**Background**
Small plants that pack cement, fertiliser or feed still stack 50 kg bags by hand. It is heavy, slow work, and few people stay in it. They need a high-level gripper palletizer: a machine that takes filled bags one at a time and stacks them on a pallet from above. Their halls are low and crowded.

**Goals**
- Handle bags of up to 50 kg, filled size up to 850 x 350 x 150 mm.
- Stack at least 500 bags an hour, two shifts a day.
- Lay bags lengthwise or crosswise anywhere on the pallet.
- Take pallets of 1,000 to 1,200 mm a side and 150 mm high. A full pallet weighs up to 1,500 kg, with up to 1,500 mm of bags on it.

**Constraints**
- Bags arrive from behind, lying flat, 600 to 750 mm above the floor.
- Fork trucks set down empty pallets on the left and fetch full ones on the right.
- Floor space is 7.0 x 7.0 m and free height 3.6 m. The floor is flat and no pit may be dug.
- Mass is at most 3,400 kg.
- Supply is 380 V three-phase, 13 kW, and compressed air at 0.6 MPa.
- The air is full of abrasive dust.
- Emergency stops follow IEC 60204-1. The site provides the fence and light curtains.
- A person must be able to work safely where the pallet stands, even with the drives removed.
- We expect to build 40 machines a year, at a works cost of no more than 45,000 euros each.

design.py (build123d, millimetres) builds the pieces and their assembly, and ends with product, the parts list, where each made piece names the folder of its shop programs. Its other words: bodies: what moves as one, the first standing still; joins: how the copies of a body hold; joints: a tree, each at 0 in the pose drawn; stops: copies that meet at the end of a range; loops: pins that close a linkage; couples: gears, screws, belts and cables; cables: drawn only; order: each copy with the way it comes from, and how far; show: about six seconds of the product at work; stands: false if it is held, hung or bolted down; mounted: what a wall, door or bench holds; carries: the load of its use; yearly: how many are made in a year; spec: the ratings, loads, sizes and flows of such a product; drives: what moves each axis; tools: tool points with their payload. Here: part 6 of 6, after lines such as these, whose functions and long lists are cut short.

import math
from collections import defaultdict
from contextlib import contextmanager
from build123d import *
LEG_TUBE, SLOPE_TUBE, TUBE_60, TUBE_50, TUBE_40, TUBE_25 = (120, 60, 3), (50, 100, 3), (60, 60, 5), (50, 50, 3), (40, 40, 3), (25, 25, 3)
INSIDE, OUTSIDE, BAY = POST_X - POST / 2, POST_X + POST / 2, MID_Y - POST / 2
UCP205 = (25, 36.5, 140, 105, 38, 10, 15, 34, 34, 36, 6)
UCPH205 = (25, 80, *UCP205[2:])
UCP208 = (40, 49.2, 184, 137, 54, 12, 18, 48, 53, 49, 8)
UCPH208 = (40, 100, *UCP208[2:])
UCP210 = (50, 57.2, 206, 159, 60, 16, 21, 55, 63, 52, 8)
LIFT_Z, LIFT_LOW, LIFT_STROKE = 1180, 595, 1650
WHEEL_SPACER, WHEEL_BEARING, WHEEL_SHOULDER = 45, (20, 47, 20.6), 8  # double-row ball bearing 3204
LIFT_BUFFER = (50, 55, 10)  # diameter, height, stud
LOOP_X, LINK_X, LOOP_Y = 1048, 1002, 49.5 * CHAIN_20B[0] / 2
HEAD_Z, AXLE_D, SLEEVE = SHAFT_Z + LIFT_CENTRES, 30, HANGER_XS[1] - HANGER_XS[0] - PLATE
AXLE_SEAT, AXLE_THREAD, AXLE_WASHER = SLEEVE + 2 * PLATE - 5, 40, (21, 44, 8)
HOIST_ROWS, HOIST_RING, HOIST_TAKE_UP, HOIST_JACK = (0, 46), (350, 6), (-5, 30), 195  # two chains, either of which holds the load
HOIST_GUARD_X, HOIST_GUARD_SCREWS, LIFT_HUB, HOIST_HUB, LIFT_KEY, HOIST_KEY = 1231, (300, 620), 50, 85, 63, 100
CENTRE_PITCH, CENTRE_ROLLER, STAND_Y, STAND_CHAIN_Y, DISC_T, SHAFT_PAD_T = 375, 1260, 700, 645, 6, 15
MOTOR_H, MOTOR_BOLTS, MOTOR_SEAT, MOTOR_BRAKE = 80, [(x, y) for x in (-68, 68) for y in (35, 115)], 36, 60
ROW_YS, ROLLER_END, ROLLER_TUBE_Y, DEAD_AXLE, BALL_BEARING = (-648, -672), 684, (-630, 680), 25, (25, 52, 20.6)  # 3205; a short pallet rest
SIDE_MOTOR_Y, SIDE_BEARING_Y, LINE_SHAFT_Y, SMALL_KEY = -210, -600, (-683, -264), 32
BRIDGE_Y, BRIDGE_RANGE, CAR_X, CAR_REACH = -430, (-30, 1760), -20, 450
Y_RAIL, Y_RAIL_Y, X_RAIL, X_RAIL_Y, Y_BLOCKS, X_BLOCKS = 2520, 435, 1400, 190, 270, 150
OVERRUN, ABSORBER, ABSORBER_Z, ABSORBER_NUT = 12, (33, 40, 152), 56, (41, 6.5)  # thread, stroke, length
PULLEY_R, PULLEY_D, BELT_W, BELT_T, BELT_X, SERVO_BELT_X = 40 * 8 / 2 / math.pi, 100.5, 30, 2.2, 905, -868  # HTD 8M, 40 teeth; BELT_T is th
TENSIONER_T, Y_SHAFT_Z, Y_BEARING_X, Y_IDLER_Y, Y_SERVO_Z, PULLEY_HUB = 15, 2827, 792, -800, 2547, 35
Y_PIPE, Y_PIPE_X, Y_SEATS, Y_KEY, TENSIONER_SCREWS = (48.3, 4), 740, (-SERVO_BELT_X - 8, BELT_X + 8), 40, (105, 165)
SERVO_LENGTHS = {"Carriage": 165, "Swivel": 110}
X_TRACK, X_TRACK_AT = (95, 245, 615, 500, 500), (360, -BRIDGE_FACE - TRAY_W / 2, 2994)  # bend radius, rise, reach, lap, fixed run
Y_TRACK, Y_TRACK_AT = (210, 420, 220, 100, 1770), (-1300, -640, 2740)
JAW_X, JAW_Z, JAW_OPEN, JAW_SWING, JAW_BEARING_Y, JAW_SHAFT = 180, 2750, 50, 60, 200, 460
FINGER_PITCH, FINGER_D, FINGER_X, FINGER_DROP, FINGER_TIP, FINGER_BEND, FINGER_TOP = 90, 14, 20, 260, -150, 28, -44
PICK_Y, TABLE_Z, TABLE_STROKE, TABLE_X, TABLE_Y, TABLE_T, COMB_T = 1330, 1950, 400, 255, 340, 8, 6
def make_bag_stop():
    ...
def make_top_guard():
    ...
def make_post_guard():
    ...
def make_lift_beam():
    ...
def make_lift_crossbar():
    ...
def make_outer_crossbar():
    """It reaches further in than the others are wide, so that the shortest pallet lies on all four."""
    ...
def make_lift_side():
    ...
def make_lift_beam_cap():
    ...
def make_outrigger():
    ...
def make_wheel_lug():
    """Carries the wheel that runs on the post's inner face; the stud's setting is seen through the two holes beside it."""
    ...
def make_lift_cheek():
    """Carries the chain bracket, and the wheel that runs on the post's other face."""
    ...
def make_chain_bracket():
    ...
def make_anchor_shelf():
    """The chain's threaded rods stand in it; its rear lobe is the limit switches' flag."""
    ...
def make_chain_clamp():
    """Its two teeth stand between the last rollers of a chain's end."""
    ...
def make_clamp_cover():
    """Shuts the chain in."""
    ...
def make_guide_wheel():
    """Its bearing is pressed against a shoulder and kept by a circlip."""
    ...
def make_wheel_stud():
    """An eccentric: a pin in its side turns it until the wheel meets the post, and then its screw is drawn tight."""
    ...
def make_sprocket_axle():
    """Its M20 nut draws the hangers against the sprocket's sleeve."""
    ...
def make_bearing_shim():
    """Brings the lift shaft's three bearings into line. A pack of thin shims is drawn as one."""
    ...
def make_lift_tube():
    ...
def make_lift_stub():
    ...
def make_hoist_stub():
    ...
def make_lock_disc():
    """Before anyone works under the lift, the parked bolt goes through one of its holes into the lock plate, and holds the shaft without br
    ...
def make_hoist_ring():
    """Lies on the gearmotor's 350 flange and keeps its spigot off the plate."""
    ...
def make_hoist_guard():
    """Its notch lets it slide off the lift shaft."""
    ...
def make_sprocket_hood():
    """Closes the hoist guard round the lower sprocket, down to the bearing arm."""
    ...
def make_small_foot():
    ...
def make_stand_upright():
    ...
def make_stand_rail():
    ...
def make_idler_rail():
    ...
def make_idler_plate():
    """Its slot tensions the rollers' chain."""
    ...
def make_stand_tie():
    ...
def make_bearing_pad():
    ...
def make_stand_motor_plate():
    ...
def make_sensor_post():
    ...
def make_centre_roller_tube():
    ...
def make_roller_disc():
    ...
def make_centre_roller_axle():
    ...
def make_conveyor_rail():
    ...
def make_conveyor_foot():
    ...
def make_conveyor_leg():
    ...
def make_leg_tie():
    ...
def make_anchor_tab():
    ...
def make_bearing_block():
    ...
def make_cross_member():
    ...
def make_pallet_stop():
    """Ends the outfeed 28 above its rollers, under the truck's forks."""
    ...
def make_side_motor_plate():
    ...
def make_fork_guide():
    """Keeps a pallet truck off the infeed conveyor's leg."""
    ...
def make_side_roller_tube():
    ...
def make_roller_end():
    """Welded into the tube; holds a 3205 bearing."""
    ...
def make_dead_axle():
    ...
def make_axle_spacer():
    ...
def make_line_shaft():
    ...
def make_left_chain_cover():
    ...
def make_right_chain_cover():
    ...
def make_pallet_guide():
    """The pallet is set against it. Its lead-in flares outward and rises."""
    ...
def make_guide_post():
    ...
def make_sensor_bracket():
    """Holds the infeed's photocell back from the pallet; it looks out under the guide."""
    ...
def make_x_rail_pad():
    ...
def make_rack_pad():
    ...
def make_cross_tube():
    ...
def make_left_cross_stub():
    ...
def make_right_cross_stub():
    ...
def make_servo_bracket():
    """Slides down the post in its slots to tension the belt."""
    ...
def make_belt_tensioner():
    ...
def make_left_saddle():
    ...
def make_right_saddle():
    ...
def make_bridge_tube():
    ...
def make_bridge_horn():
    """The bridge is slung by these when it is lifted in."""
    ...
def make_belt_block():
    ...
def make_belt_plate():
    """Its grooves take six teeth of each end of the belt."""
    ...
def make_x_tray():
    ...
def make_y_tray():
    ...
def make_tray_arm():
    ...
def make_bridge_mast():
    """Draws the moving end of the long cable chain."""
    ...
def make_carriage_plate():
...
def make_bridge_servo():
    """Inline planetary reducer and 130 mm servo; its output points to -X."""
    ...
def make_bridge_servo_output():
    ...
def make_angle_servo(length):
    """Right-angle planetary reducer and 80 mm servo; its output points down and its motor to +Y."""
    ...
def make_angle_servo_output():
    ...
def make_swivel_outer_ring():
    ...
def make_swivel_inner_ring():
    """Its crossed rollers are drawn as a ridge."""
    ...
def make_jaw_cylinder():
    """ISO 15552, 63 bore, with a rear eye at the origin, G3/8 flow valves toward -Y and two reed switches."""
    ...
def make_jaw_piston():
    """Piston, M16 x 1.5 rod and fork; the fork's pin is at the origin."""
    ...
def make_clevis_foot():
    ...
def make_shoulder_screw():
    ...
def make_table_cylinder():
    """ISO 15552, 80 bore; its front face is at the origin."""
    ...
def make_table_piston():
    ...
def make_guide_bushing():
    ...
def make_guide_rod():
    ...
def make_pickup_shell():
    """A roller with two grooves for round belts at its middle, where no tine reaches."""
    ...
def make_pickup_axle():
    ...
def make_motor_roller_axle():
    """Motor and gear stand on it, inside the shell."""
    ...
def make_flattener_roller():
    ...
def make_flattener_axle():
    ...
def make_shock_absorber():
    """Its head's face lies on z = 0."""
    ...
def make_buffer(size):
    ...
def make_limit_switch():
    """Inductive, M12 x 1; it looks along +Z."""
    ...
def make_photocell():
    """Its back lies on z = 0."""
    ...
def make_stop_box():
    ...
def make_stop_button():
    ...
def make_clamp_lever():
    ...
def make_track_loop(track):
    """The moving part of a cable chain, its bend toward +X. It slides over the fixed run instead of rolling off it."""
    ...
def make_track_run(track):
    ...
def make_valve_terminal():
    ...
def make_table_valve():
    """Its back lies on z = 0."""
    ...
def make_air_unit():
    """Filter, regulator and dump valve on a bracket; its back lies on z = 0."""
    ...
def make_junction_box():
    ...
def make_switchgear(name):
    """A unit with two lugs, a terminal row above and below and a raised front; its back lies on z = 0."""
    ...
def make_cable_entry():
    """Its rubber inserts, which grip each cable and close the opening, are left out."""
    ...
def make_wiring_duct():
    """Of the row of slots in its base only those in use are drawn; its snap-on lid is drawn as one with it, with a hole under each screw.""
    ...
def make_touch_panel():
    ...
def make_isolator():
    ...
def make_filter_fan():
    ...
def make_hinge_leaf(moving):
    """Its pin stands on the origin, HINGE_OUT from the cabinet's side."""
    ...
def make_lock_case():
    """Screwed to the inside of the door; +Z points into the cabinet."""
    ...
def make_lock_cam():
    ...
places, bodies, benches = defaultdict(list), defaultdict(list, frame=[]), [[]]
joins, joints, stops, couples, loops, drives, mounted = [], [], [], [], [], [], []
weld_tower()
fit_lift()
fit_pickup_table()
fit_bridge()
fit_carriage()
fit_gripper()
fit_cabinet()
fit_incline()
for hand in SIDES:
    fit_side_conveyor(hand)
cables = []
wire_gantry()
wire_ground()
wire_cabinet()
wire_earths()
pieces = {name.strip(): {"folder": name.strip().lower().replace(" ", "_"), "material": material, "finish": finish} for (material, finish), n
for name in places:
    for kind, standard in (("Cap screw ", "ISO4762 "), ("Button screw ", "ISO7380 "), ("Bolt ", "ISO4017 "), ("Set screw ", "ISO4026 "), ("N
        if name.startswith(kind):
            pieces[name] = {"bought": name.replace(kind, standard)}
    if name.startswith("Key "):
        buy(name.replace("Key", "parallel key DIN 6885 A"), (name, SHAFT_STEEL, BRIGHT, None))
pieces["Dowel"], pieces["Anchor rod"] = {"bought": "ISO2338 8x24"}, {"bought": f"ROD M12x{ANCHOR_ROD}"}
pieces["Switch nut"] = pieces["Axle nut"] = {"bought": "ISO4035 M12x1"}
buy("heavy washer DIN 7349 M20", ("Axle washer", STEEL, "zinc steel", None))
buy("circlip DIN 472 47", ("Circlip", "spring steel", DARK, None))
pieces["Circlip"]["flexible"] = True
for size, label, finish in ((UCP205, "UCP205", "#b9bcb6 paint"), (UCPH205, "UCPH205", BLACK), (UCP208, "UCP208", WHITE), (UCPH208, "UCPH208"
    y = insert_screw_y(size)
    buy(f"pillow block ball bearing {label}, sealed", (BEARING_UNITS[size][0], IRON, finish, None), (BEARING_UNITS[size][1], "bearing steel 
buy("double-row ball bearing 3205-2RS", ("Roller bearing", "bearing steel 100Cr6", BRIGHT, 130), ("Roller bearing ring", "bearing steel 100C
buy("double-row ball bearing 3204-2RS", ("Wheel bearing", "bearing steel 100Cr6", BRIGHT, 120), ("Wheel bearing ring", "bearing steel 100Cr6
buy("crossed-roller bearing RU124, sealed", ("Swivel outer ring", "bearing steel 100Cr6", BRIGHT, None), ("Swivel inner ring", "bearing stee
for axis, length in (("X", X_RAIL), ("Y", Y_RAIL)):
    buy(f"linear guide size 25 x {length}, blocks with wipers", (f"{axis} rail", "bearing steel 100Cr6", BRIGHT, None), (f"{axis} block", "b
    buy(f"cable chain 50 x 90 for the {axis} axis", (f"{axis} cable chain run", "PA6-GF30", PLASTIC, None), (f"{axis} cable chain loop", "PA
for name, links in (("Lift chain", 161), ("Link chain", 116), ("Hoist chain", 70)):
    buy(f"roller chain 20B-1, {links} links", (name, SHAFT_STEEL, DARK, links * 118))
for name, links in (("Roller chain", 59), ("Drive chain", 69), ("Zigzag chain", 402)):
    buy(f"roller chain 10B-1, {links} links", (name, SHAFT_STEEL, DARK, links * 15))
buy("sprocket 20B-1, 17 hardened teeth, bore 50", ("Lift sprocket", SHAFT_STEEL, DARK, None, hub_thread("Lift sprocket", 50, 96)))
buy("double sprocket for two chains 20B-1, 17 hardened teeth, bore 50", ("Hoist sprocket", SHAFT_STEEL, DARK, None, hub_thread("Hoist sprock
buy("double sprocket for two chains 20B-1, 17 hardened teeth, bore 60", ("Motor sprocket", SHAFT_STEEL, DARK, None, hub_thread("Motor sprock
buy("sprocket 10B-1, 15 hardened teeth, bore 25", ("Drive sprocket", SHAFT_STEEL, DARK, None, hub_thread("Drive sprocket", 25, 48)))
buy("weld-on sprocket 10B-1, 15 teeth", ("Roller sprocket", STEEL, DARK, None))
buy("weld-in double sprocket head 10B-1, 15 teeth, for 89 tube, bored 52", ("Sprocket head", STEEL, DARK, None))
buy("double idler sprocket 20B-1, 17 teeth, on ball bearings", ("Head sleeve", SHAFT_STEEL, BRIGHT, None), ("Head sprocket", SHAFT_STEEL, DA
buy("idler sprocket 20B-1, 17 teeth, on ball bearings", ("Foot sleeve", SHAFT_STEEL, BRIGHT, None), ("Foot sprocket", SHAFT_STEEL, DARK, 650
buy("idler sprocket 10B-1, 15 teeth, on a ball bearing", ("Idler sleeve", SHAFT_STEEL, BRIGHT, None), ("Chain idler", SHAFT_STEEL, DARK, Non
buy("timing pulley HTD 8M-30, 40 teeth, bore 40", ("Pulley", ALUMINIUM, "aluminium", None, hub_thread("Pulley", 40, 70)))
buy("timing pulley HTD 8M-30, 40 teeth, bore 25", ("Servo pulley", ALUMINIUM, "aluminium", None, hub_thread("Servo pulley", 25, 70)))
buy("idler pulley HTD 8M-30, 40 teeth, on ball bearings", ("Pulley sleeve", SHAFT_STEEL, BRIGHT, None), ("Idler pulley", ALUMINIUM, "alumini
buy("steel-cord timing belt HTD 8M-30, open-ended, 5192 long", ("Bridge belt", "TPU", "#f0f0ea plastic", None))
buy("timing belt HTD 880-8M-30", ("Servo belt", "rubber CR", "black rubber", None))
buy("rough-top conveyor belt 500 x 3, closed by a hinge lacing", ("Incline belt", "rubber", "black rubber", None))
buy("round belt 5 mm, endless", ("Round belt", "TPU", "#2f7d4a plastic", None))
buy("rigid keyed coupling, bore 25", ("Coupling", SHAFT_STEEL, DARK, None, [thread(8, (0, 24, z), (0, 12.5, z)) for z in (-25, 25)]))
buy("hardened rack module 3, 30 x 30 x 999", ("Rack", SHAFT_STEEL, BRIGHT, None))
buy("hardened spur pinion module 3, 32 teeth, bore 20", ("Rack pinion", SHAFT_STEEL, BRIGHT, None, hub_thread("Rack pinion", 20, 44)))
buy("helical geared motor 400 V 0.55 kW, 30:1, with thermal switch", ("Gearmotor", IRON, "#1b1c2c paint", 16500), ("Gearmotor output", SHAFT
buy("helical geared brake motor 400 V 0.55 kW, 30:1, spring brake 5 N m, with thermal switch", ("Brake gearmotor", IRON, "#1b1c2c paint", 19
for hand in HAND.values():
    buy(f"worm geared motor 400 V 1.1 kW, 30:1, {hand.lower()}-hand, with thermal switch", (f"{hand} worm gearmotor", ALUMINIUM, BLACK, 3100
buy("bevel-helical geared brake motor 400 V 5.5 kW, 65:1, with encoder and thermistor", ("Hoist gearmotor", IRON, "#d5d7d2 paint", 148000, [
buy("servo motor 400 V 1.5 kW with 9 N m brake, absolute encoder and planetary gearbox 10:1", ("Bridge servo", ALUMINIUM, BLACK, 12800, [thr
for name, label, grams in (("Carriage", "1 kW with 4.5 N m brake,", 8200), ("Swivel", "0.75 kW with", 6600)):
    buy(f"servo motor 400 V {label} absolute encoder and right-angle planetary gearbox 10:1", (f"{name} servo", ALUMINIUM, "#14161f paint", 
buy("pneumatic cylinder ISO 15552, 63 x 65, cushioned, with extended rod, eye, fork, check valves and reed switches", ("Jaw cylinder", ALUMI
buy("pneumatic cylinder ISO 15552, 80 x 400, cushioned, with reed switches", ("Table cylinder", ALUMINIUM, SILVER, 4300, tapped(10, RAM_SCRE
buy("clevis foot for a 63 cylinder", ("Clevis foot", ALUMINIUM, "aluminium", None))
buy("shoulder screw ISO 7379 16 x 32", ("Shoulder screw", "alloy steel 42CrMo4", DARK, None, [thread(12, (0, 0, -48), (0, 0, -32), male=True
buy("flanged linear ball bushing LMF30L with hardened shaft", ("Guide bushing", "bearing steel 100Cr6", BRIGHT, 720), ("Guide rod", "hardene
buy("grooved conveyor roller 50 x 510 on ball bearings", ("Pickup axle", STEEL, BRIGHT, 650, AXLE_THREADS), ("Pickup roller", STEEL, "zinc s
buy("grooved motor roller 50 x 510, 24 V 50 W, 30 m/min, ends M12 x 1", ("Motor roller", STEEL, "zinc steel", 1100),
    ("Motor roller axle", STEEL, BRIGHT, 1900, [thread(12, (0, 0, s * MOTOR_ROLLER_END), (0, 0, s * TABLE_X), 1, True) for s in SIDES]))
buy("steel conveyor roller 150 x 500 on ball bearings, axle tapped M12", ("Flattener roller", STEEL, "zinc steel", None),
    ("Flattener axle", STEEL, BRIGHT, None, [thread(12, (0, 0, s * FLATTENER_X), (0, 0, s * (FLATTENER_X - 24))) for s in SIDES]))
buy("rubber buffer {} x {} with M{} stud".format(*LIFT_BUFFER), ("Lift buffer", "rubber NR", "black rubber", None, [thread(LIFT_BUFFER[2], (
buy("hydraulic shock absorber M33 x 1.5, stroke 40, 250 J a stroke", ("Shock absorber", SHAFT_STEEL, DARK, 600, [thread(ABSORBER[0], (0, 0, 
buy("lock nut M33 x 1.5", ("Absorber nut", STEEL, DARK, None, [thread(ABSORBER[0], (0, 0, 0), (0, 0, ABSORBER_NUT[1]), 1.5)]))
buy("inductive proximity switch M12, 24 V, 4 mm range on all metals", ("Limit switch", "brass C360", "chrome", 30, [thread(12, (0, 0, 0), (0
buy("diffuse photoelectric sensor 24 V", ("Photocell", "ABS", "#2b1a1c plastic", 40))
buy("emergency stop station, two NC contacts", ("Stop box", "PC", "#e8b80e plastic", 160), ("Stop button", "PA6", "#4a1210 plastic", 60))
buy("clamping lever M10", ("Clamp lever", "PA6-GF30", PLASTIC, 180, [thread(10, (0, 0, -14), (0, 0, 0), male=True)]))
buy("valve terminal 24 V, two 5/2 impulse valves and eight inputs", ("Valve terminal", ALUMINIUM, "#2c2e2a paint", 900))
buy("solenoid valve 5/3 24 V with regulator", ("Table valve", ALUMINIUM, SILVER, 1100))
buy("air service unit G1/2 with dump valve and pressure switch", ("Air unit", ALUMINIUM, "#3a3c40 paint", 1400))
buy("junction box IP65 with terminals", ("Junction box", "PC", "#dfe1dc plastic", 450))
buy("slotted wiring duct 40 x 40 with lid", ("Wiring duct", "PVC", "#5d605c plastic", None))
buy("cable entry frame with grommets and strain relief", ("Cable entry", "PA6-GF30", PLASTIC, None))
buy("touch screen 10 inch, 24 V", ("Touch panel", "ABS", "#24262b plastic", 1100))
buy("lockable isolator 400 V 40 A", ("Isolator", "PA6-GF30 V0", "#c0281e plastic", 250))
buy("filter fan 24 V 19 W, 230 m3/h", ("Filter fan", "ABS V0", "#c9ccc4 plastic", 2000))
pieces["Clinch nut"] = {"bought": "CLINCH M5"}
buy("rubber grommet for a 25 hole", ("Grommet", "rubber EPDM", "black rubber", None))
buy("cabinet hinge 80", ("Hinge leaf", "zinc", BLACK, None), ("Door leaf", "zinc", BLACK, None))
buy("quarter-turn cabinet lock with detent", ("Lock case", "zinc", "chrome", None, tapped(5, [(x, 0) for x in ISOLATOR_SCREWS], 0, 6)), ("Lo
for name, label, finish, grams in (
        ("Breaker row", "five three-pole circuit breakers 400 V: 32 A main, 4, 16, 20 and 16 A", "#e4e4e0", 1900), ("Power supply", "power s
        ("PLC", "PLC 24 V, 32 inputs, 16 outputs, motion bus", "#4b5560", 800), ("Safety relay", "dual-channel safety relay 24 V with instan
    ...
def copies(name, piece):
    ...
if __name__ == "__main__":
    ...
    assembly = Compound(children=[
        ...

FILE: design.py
        *copies("Tray arm", make_tray_arm()),  # Tray arm
        *copies("Y tray", make_y_tray()),  # Y tray
        *copies("Clinch nut", make_clinch_nut()),  # Clinch nut
        *copies("Bearing shim", make_bearing_shim()),  # Bearing shim
        *copies("Lift tube", make_lift_tube()),  # Lift tube
        *copies("Lift stub", make_lift_stub()),  # Lift stub
        *copies("Hoist stub", make_hoist_stub()),  # Hoist stub
        *copies("Pillow block 210", make_pillow_block(UCP210)),  # Pillow block 210
        *copies("Insert 210", make_insert(UCP210)),  # Insert 210
        *copies("Set screw M8x8", make_set_screw(8, 8)),  # Set screw M8x8
        *copies("Key 14x9x63", make_key(50, LIFT_KEY)),  # Key 14x9x63
        *copies("Lift sprocket", make_lift_sprocket(50, LIFT_HUB)),  # Lift sprocket
        *copies("Set screw M10x20", make_set_screw(10, 20)),  # Set screw M10x20
        *copies("Key 14x9x100", make_key(50, HOIST_KEY)),  # Key 14x9x100
        *copies("Hoist sprocket", make_lift_sprocket(50, HOIST_HUB, HOIST_ROWS)),  # Hoist sprocket
        *copies("Bolt M16x45", make_bolt(16, 45)),  # Bolt M16x45
        *copies("Lock disc", make_lock_disc()),  # Lock disc
        *copies("Bolt M16x35", make_bolt(16, 35)),  # Bolt M16x35
        *copies("Hoist ring", make_hoist_ring()),  # Hoist ring
        *copies("Hoist gearmotor", make_hoist_gearmotor()),  # Hoist gearmotor
        *copies("Hoist output", make_hoist_output()),  # Hoist output
        *copies("Washer M16", make_washer(17, 30, 3)),  # Washer M16
        *copies("Nut M12", make_nut(12)),  # Nut M12
        *copies("Bolt M12x80", make_bolt(12, 80)),  # Bolt M12x80
        *copies("Motor sprocket", make_lift_sprocket(60, HOIST_HUB, HOIST_ROWS)),  # Motor sprocket
        *copies("Head sleeve", make_sleeve(44, AXLE_D, -SLEEVE / 2, SLEEVE / 2)),  # Head sleeve
        *copies("Head sprocket", make_lift_idler(LINK_X, LOOP_X)),  # Head sprocket
        *copies("Sprocket axle", make_sprocket_axle()),  # Sprocket axle
        *copies("Axle washer", make_washer(*AXLE_WASHER)),  # Axle washer
        *copies("Lock nut M20", make_lock_nut(20)),  # Lock nut M20
        *copies("Foot sleeve", make_sleeve(44, AXLE_D, -SLEEVE / 2, SLEEVE / 2)),  # Foot sleeve
        *copies("Foot sprocket", make_lift_idler(LOOP_X)),  # Foot sprocket
        *copies("Small foot", make_small_foot()),  # Small foot
        *copies("Stand upright", make_stand_upright()),  # Stand upright
        *copies("Idler rail", make_idler_rail()),  # Idler rail
        *copies("Idler plate", make_idler_plate()),  # Idler plate
        *copies("Stand rail", make_stand_rail()),  # Stand rail
        *copies("Sensor post", make_sensor_post()),  # Sensor post
        *copies("Stand tie", make_stand_tie()),  # Stand tie
        *copies("Stand motor plate", make_stand_motor_plate()),  # Stand motor plate
        *copies("Gearmotor", make_gearmotor()),  # Gearmotor
        *copies("Gearmotor output", make_gearmotor_output()),  # Gearmotor output
        *copies("Drive sprocket", make_drive_sprocket()),  # Drive sprocket
        *copies("Set screw M8x12", make_set_screw(8, 12)),  # Set screw M8x12
        *copies("Bolt M10x25", make_bolt(10, 25)),  # Bolt M10x25
        *copies("Button screw M5x8", make_button_screw(5, 8)),  # Button screw M5x8
        *copies("Idler sleeve", make_sleeve(22, 12.2, STAND_CHAIN_Y - STAND_Y + TUBE_50[1] / 2, 13)),  # Idler sleeve
        *copies("Chain idler", make_chain_idler()),  # Chain idler
        *copies("Bolt M12x70", make_bolt(12, 70)),  # Bolt M12x70
        *copies("Lock nut M12", make_lock_nut(12)),  # Lock nut M12
        *copies("Centre roller axle", make_centre_roller_axle()),  # Centre roller axle
        *copies("Roller disc", make_roller_disc()),  # Roller disc
        *copies("Centre roller tube", make_centre_roller_tube()),  # Centre roller tube
        *copies("Roller sprocket", make_roller_sprocket()),  # Roller sprocket
        *copies("High pillow block 208", make_pillow_block(UCPH208)),  # High pillow block 208
        *copies("High insert 208", make_insert(UCPH208)),  # High insert 208
        *copies("Bolt M12x30", make_bolt(12, 30)),  # Bolt M12x30
        *copies("Zigzag chain", make_zigzag_chain()),  # Zigzag chain
        *copies("Photocell", make_photocell()),  # Photocell
        *copies("Button screw M3x10", make_button_screw(3, 10)),  # Button screw M3x10
        *copies("Lift beam", make_lift_beam()),  # Lift beam
        *copies("Lift crossbar", make_lift_crossbar()),  # Lift crossbar
        *copies("Outer crossbar", make_outer_crossbar()),  # Outer crossbar
        *copies("Lift side", make_lift_side()),  # Lift side
        *copies("Lift beam cap", make_lift_beam_cap()),  # Lift beam cap
        *copies("Outrigger", make_outrigger()),  # Outrigger
        *copies("Wheel lug", make_wheel_lug()),  # Wheel lug
        *copies("Lift cheek", make_lift_cheek()),  # Lift cheek
        *copies("Chain bracket", make_chain_bracket()),  # Chain bracket
        *copies("Anchor shelf", make_anchor_shelf()),  # Anchor shelf
        *copies("Anchor rod", make_anchor_rod()),  # Anchor rod
        *copies("Chain clamp", make_chain_clamp()),  # Chain clamp
        *copies("Lift buffer", make_buffer(LIFT_BUFFER)),  # Lift buffer
        *copies("Wheel stud", make_wheel_stud()),  # Wheel stud
        *copies("Guide wheel", make_guide_wheel()),  # Guide wheel
        *copies("Wheel bearing", make_outer_ring(WHEEL_BEARING)),  # Wheel bearing
        *copies("Wheel bearing ring", make_inner_ring(WHEEL_BEARING)),  # Wheel bearing ring
        *copies("Circlip", make_circlip()),  # Circlip
        *copies("Washer M12", make_washer(13, 24, 2.5)),  # Washer M12
        *copies("Cap screw M12x80", make_cap_screw(12, 80)),  # Cap screw M12x80
        *copies("Hoist chain", make_hoist_chain()),  # Hoist chain
        *copies("Lift chain", make_lift_chain()),  # Lift chain

        *copies("Link chain", make_link_chain()),  # Link chain
        *copies("Clamp cover", make_clamp_cover()),  # Clamp cover
        *copies("Cap screw M6x20", make_cap_screw(6, 20)),  # Cap screw M6x20
        *copies("Top guard", make_top_guard()),  # Top guard
        *copies("Post guard", make_post_guard()),  # Post guard
        *copies("Limit switch", make_limit_switch()),  # Limit switch
        *copies("Switch nut", make_thin_nut(12, HEXAGONS[12][0], 6)),  # Switch nut
        *copies("Hoist guard", make_hoist_guard()),  # Hoist guard
        *copies("Bolt M8x16", make_bolt(8, 16)),  # Bolt M8x16
        *copies("Sprocket hood", make_sprocket_hood()),  # Sprocket hood
        *copies("Cradle", make_cradle()),  # Cradle
        *copies("Table cylinder", make_table_cylinder()),  # Table cylinder
        *copies("Table piston", make_table_piston()),  # Table piston
        *copies("Cap screw M10x20", make_cap_screw(10, 20)),  # Cap screw M10x20
        *copies("Table valve", make_table_valve()),  # Table valve
        *copies("Button screw M6x12", make_button_screw(6, 12)),  # Button screw M6x12
        *copies("Bolt M10x20", make_bolt(10, 20)),  # Bolt M10x20
        *copies("Guide bushing", make_guide_bushing()),  # Guide bushing
        *copies("Guide rod", make_guide_rod()),  # Guide rod
        *copies("Table stem", make_table_stem()),  # Table stem
        *copies("Table base", make_table_base()),  # Table base
        *copies("Table comb", make_table_comb()),  # Table comb
        *copies("Motor roller axle", make_motor_roller_axle()),  # Motor roller axle
        *copies("Motor roller", make_pickup_shell()),  # Motor roller
        *copies("Pickup axle", make_pickup_axle()),  # Pickup axle
        *copies("Pickup roller", make_pickup_shell()),  # Pickup roller
        *copies("Round belt", make_round_belt()),  # Round belt
        *copies("Bolt M8x20", make_bolt(8, 20)),  # Bolt M8x20
        *copies("Axle nut", make_thin_nut(12, HEXAGONS[12][0], 6)),  # Axle nut
        *copies("Bag stop", make_bag_stop()),  # Bag stop
        *copies("Clamp lever", make_clamp_lever()),  # Clamp lever
        *copies("Wiring duct", make_wiring_duct()),  # Wiring duct
        *copies("Air unit", make_air_unit()),  # Air unit
        *copies("Button screw M5x12", make_button_screw(5, 12)),  # Button screw M5x12
        *copies("Cross tube", make_cross_tube()),  # Cross tube
        *copies("Left cross stub", make_left_cross_stub()),  # Left cross stub
        *copies("Right cross stub", make_right_cross_stub()),  # Right cross stub
        *copies("Pillow block 208", make_pillow_block(UCP208)),  # Pillow block 208
        *copies("Insert 208", make_insert(UCP208)),  # Insert 208
        *copies("Key 12x8x40", make_key(40, Y_KEY)),  # Key 12x8x40
        *copies("Pulley", make_pulley(40)),  # Pulley
        *copies("Set screw M8x16", make_set_screw(8, 16)),  # Set screw M8x16
        *copies("Servo bracket", make_servo_bracket()),  # Servo bracket
        *copies("Bridge servo", make_bridge_servo()),  # Bridge servo
        *copies("Bridge servo output", make_bridge_servo_output()),  # Bridge servo output
        *copies("Servo pulley", make_pulley(25)),  # Servo pulley
        *copies("Set screw M8x20", make_set_screw(8, 20)),  # Set screw M8x20
        *copies("Servo belt", make_servo_belt()),  # Servo belt
        *copies("Belt tensioner", make_belt_tensioner()),  # Belt tensioner
        *copies("Bolt M10x30", make_bolt(10, 30)),  # Bolt M10x30
        *copies("Pulley sleeve", make_sleeve(28, 12.2, BELT_X - INSIDE + TENSIONER_T, 21)),  # Pulley sleeve
        *copies("Idler pulley", make_idler_pulley()),  # Idler pulley
        *copies("Bolt M12x65", make_bolt(12, 65)),  # Bolt M12x65
        *copies("Bridge belt", make_bridge_belt()),  # Bridge belt
        *copies("Y rail", make_profile_rail(Y_RAIL)),  # Y rail
        *copies("Y block", make_guide_block()),  # Y block
        *copies("Shock absorber", make_shock_absorber()),  # Shock absorber
        *copies("Absorber nut", make_thin_nut(ABSORBER[0], *ABSORBER_NUT)),  # Absorber nut
        *copies("Left saddle", make_left_saddle()),  # Left saddle
        *copies("Right saddle", make_right_saddle()),  # Right saddle
        *copies("Bridge tube", make_bridge_tube()),  # Bridge tube
        *copies("Bridge horn", make_bridge_horn()),  # Bridge horn
        *copies("X rail pad", make_x_rail_pad()),  # X rail pad
        *copies("Rack pad", make_rack_pad()),  # Rack pad
        *copies("X tray", make_x_tray()),  # X tray
        *copies("Belt block", make_belt_block()),  # Belt block
        *copies("Cap screw M8x30", make_cap_screw(8, 30)),  # Cap screw M8x30
        *copies("Cap screw M6x18", make_cap_screw(6, 18)),  # Cap screw M6x18
        *copies("Belt plate", make_belt_plate()),  # Belt plate
        *copies("X rail", make_profile_rail(X_RAIL)),  # X rail
        *copies("X block", make_guide_block()),  # X block
        *copies("Bridge mast", make_bridge_mast()),  # Bridge mast
        *copies("Y cable chain run", make_track_run(Y_TRACK)),  # Y cable chain run
        *copies("Y cable chain loop", make_track_loop(Y_TRACK)),  # Y cable chain loop
        *copies("Button screw M5x10", make_button_screw(5, 10)),  # Button screw M5x10
        *copies("Rack", make_rack()),  # Rack
        *copies("Carriage plate", make_carriage_plate()),  # Carriage plate
        *copies("Swivel outer ring", make_swivel_outer_ring()),  # Swivel outer ring
        *copies("Swivel inner ring", make_swivel_inner_ring()),  # Swivel inner ring
        *copies("Cap screw M5x25", make_cap_screw(5, 25)),  # Cap screw M5x25
        *copies("Carriage servo", make_angle_servo(SERVO_LENGTHS["Carriage"])),  # Carriage servo
        *copies("Carriage servo output", make_angle_servo_output()),  # Carriage servo output
        *copies("Cap screw M6x25", make_cap_screw(6, 25)),  # Cap screw M6x25
        *copies("Rack pinion", make_rack_pinion()),  # Rack pinion
        *copies("Cap screw M6x22", make_cap_screw(6, 22)),  # Cap screw M6x22
        *copies("Swivel servo", make_angle_servo(SERVO_LENGTHS["Swivel"])),  # Swivel servo
        *copies("Swivel servo output", make_angle_servo_output()),  # Swivel servo output
        *copies("Swivel pinion", make_swivel_pinion()),  # Swivel pinion
        *copies("Set screw M6x8", make_set_screw(6, 8)),  # Set screw M6x8
        *copies("Swivel gear", make_swivel_gear()),  # Swivel gear
        *copies("Swivel hub", make_swivel_hub()),  # Swivel hub
        *copies("Dowel", make_dowel()),  # Dowel
        *copies("Cap screw M5x50", make_cap_screw(5, 50)),  # Cap screw M5x50
        *copies("Valve terminal", make_valve_terminal()),  # Valve terminal
        *copies("Carriage mast", make_carriage_mast()),  # Carriage mast
        *copies("Button screw M6x16", make_button_screw(6, 16)),  # Button screw M6x16
        *copies("X cable chain run", make_track_run(X_TRACK)),  # X cable chain run
        *copies("X cable chain loop", make_track_loop(X_TRACK)),  # X cable chain loop
        *copies("Jaw shaft", make_jaw_shaft()),  # Jaw shaft
        *copies("Jaw arm", make_jaw_arm()),  # Jaw arm
        *copies("Jaw crank", make_jaw_crank()),  # Jaw crank
        *copies("Finger bar", make_finger_bar()),  # Finger bar
        *copies("Finger", make_finger()),  # Finger
        *copies("Jaw side plate", make_jaw_side_plate()),  # Jaw side plate
        *copies("Gripper cross plate", make_gripper_cross_plate()),  # Gripper cross plate
        *copies("Pillow block 205", make_pillow_block(UCP205)),  # Pillow block 205
        *copies("Insert 205", make_insert(UCP205)),  # Insert 205
        *copies("Set screw M6x6", make_set_screw(6, 6)),  # Set screw M6x6
        *copies("Gripper beam", make_gripper_beam()),  # Gripper beam
        *copies("Clevis foot", make_clevis_foot()),  # Clevis foot
        *copies("Bolt M8x25", make_bolt(8, 25)),  # Bolt M8x25
        *copies("Cap screw M8x50", make_cap_screw(8, 50)),  # Cap screw M8x50
        *copies("Jaw cylinder", make_jaw_cylinder()),  # Jaw cylinder
        *copies("Jaw piston", make_jaw_piston()),  # Jaw piston
        *copies("Shoulder screw", make_shoulder_screw()),  # Shoulder screw
        *copies("Gripper mount", make_gripper_mount()),  # Gripper mount
        *copies("Cap screw M10x30", make_cap_screw(10, 30)),  # Cap screw M10x30
        *copies("Grommet", make_grommet()),  # Grommet
        *copies("Cabinet shell", make_cabinet_shell()),  # Cabinet shell
        *copies("Panel rail", make_panel_rail()),  # Panel rail
        *copies("Nut M5", make_nut(5)),  # Nut M5
        *copies("Cabinet floor", make_cabinet_floor()),  # Cabinet floor
        *copies("Cable entry", make_cable_entry()),  # Cable entry
        *copies("Cabinet roof", make_cabinet_roof()),  # Cabinet roof
        *copies("Hinge leaf", make_hinge_leaf(False)),  # Hinge leaf
        *copies("Door leaf", make_hinge_leaf(True)),  # Door leaf
        *copies("Bolt M10x16", make_bolt(10, 16)),  # Bolt M10x16
        *copies("Mounting plate", make_mounting_plate()),  # Mounting plate
        *copies("Breaker row", make_switchgear("Breaker row")),  # Breaker row
        *copies("Power supply", make_switchgear("Power supply")),  # Power supply
        *copies("PLC", make_switchgear("PLC")),  # PLC
        *copies("Safety relay", make_switchgear("Safety relay")),  # Safety relay
        *copies("Contactor", make_switchgear("Contactor")),  # Contactor
        *copies("Servo drive", make_switchgear("Servo drive")),  # Servo drive
        *copies("Braking resistor", make_switchgear("Braking resistor")),  # Braking resistor
        *copies("Lift inverter", make_switchgear("Lift inverter")),  # Lift inverter
        *copies("Conveyor inverter", make_switchgear("Conveyor inverter")),  # Conveyor inverter
        *copies("Terminal strip", make_switchgear("Terminal strip")),  # Terminal strip
        *copies("Cabinet door", make_cabinet_door()),  # Cabinet door
        *copies("Touch panel", make_touch_panel()),  # Touch panel
        *copies("Isolator", make_isolator()),  # Isolator
        *copies("Filter fan", make_filter_fan()),  # Filter fan
        *copies("Stop box", make_stop_box()),  # Stop box
        *copies("Stop button", make_stop_button()),  # Stop button
        *copies("Cap screw M5x12", make_cap_screw(5, 12)),  # Cap screw M5x12
        *copies("Lock case", make_lock_case()),  # Lock case
        *copies("Lock cam", make_lock_cam()),  # Lock cam
        *copies("Junction box", make_junction_box()),  # Junction box
        *copies("Slope rail", make_slope_rail()),  # Slope rail
        *copies("Slope tie", make_slope_tie()),  # Slope tie
        *copies("Head prop", make_head_prop()),  # Head prop
        *copies("Long leg", make_long_leg()),  # Long leg
        *copies("Short leg", make_short_leg()),  # Short leg
        *copies("Incline motor plate", make_incline_motor_plate()),  # Incline motor plate
        *copies("Short standoff", make_short_standoff()),  # Short standoff
        *copies("Stop plate", make_stop_plate()),  # Stop plate
        *copies("Belt bed", make_belt_bed()),  # Belt bed
        *copies("Flattener post", make_flattener_post()),  # Flattener post
        *copies("Bearing pad", make_bearing_pad()),  # Bearing pad
        *copies("Tail slide", make_tail_slide()),  # Tail slide
        *copies("Head drum axle", make_head_drum_axle()),  # Head drum axle
        *copies("Drum disc", make_drum_disc()),  # Drum disc
        *copies("Drum tube", make_drum_tube()),  # Drum tube
        *copies("Key 8x7x32", make_key(25, SMALL_KEY)),  # Key 8x7x32
        *copies("Drum axle", make_drum_axle()),  # Drum axle
        *copies("Flattener arm", make_flattener_arm()),  # Flattener arm
        *copies("Flattener axle", make_flattener_axle()),  # Flattener axle
        *copies("Flattener roller", make_flattener_roller()),  # Flattener roller
        *copies("Brake gearmotor", make_gearmotor(MOTOR_BRAKE)),  # Brake gearmotor
        *copies("Brake gearmotor output", make_gearmotor_output()),  # Brake gearmotor output
        *copies("Drive chain", make_drive_chain()),  # Drive chain
        *copies("Incline guard", make_incline_guard()),  # Incline guard
        *copies("Incline belt", make_incline_belt()),  # Incline belt
        *copies("Tail guard", make_tail_guard()),  # Tail guard
        *copies("Conveyor rail", make_conveyor_rail()),  # Conveyor rail
        *copies("Cross member", make_cross_member()),  # Cross member
        *copies("Conveyor leg", make_conveyor_leg()),  # Conveyor leg
        *copies("Conveyor foot", make_conveyor_foot()),  # Conveyor foot
        *copies("Leg tie", make_leg_tie()),  # Leg tie
        *copies("Anchor tab", make_anchor_tab()),  # Anchor tab
        *copies("Bearing block", make_bearing_block()),  # Bearing block
        *copies("Side motor plate", make_side_motor_plate()),  # Side motor plate
        *copies("Fork guide", make_fork_guide()),  # Fork guide
        *copies("Line shaft", make_line_shaft()),  # Line shaft
        *copies("High pillow block", make_pillow_block(UCPH205)),  # High pillow block
        *copies("High insert", make_insert(UCPH205)),  # High insert
        *copies("Coupling", make_coupling()),  # Coupling
        *copies("Left worm gearmotor", make_worm_gearmotor(-1)),  # Left worm gearmotor
        *copies("Left worm output", make_gearmotor_output()),  # Left worm output
        *copies("Bolt M10x40", make_bolt(10, 40)),  # Bolt M10x40
        *copies("Lock nut M10", make_lock_nut(10)),  # Lock nut M10
        *copies("Side roller tube", make_side_roller_tube()),  # Side roller tube
        *copies("Sprocket head", make_sprocket_head()),  # Sprocket head
        *copies("Roller end", make_roller_end()),  # Roller end
        *copies("Roller bearing", make_outer_ring(BALL_BEARING)),  # Roller bearing
        *copies("Roller bearing ring", make_inner_ring(BALL_BEARING)),  # Roller bearing ring
        *copies("Dead axle", make_dead_axle()),  # Dead axle
        *copies("Axle spacer", make_axle_spacer()),  # Axle spacer
        *copies("Roller chain", make_roller_chain()),  # Roller chain
        *copies("Left chain cover", make_left_chain_cover()),  # Left chain cover
        *copies("Sensor bracket", make_sensor_bracket()),  # Sensor bracket
        *copies("Guide post", make_guide_post()),  # Guide post
        *copies("Button screw M5x16", make_button_screw(5, 16)),  # Button screw M5x16
        *copies("Pallet guide", make_pallet_guide()),  # Pallet guide
        *copies("Bolt M8x12", make_bolt(8, 12)),  # Bolt M8x12
        *copies("Pallet stop", make_pallet_stop()),  # Pallet stop
        *copies("Right worm gearmotor", make_worm_gearmotor(1)),  # Right worm gearmotor
        *copies("Right worm output", make_gearmotor_output()),  # Right worm output
        *copies("Right chain cover", make_right_chain_cover()),  # Right chain cover
    ])

product = {
    "name": "High-level gripper palletizer",
    "yearly": 40,
    "pieces": pieces,
    "bodies": dict(bodies),
    "joins": joins,
    "joints": sorted(joints, key=lambda j: ["frame", "lift", "table", "door", "flattener", "bridge", "carriage", "swivel", "left jaw cylinder", "right jaw cylinder"].index(j["on"])),
    "stops": stops,
    "loops": loops,
    "couples": couples,
    "drives": drives,
    "tools": [{"on": "Gripper mount-1", "at": [CAR_X, BRIDGE_Y, JAW_Z - FINGER_DROP], "payload_kg": 50}, {"on": "Lift crossbar-1", "at": [0, 0, LIFT_Z], "payload_kg": 1500}],  # the pallet lies on all four crossbars
    # Supply rails
    # - 400 V, three phases and earth, 32 A: mains cable 5 x 6 mm2, terminal strip, isolator, main breaker, two contactors in series,
    #   then one breaker each for the servo drives (16 A), the lift inverter (20 A) and the conveyor inverters (16 A). The power supply's breaker (4 A) lies before the contactors.
    # - Earth: a wire each to cabinet, door and tower. Each motor cable has an earth core; a strap leads on from it to each conveyor's frame, and the servos' flanges earth the gantry.
    # - 24 V, 20 A, from the power supply: PLC 1 A, touch panel 0.8 A, safety relay and coils 0.6 A, two servo brakes 1.5 A, motor roller 3.5 A, valves 0.5 A, sensors 0.5 A, two fans 1.6 A.
    # - Air, 0.6 MPa, from the service unit: 10 mm hoses to the table's valve and, through both cable chains, to the valve terminal.
    # Loads
    # - Bridge servo, 13 A peak: servo drive 3; 4 x 2.5 mm2 with a pair for its brake, and an encoder cable, through the roof.
    # - Carriage servo, 9 A peak, and swivel servo, 7 A peak: servo drives 2 and 1; each 4 x 1.5 mm2, the carriage's with a pair for its brake, and an encoder cable, through both cable chains.
    # - Hoist, 21 A peak: lift inverter, 4 x 4 mm2. Its brake and thermistor: the inverter's brake output and input, 5 x 1 mm2. Its encoder: the inverter's encoder input.
    # - Centre, infeed, outfeed and incline motors with their thermal switches, 5 A peak at most: conveyor inverters 1 to 4, each 7 x 1 mm2. The incline's brake: inverter 4's relay, by two more cores.
    # - Motor roller: its driver on the terminal strip, 5 x 0.75 mm2, with a hanging loop for the table's stroke.
    # - Jaw valves and four reed switches: the valve terminal, on one bus cable from the PLC. Table valve, dump valve and pressure switch: PLC, by the terminal strip.
    # - Four stop buttons (front posts, cabinet door, incline's tail): two channels in series to the safety relay. Stop category 1 of IEC 60204-1: its instant contacts order all drives to brake,
    #   which takes the gantry 0.15 s and 110 mm, or 0.34 s and 260 mm at the 4.4 m/s2 set for a held bag, and drop the dump valve; 0.5 s later it drops the contactors, the drives' torque and the four brakes' coils. The brakes also close when the mains fail.
    #   The fence and light curtains that keep people out of the tower and off the conveyors are the site's, and join the same two channels
    # - Touch panel: PLC. Fans: 24 V rail. Braking resistor: lift inverter. One bus cable links the PLC and all drives.
    "cables": cables,
    "order": benches[0],
    "show": [
        {"move": {"lift": 900, "bridge": PICK_Y - BRIDGE_Y, "carriage": -CAR_X, "incline": 360, "pickup rollers": 720, "infeed conveyor": 360}, "seconds": 1.6},
        {"move": {"table": TABLE_STROKE}, "seconds": 0.6},
        {"move": {"left jaw": JAW_OPEN, "right jaw": JAW_OPEN}, "seconds": 0.4},
        {"move": {"table": 0}, "seconds": 0.5},
        {"move": {"bridge": 700}, "seconds": 0.7},
        {"move": {"bridge": 100, "carriage": 300, "swivel": 90}, "seconds": 0.7},
        {"move": {"left jaw": 0, "right jaw": 0}, "seconds": 0.4},
        {"move": {"lift": LIFT_LOW - LIFT_Z, "bridge": 0, "carriage": 0, "swivel": 0}, "seconds": 1.6},
        {"move": {"centre conveyor": 360, "outfeed conveyor": 360}, "seconds": 1, "steady": True},
    ],
    "carries": [{"on": [f"{bar} crossbar-{k}" for bar in ("Lift", "Outer") for k in (1, 2)], "newtons": 15000}],
    "spec": {"grams": 3000000, "volts": 380, "watts": 13000},
    "stands": False,  # anchored to the floor
    "mounted": mounted,
}
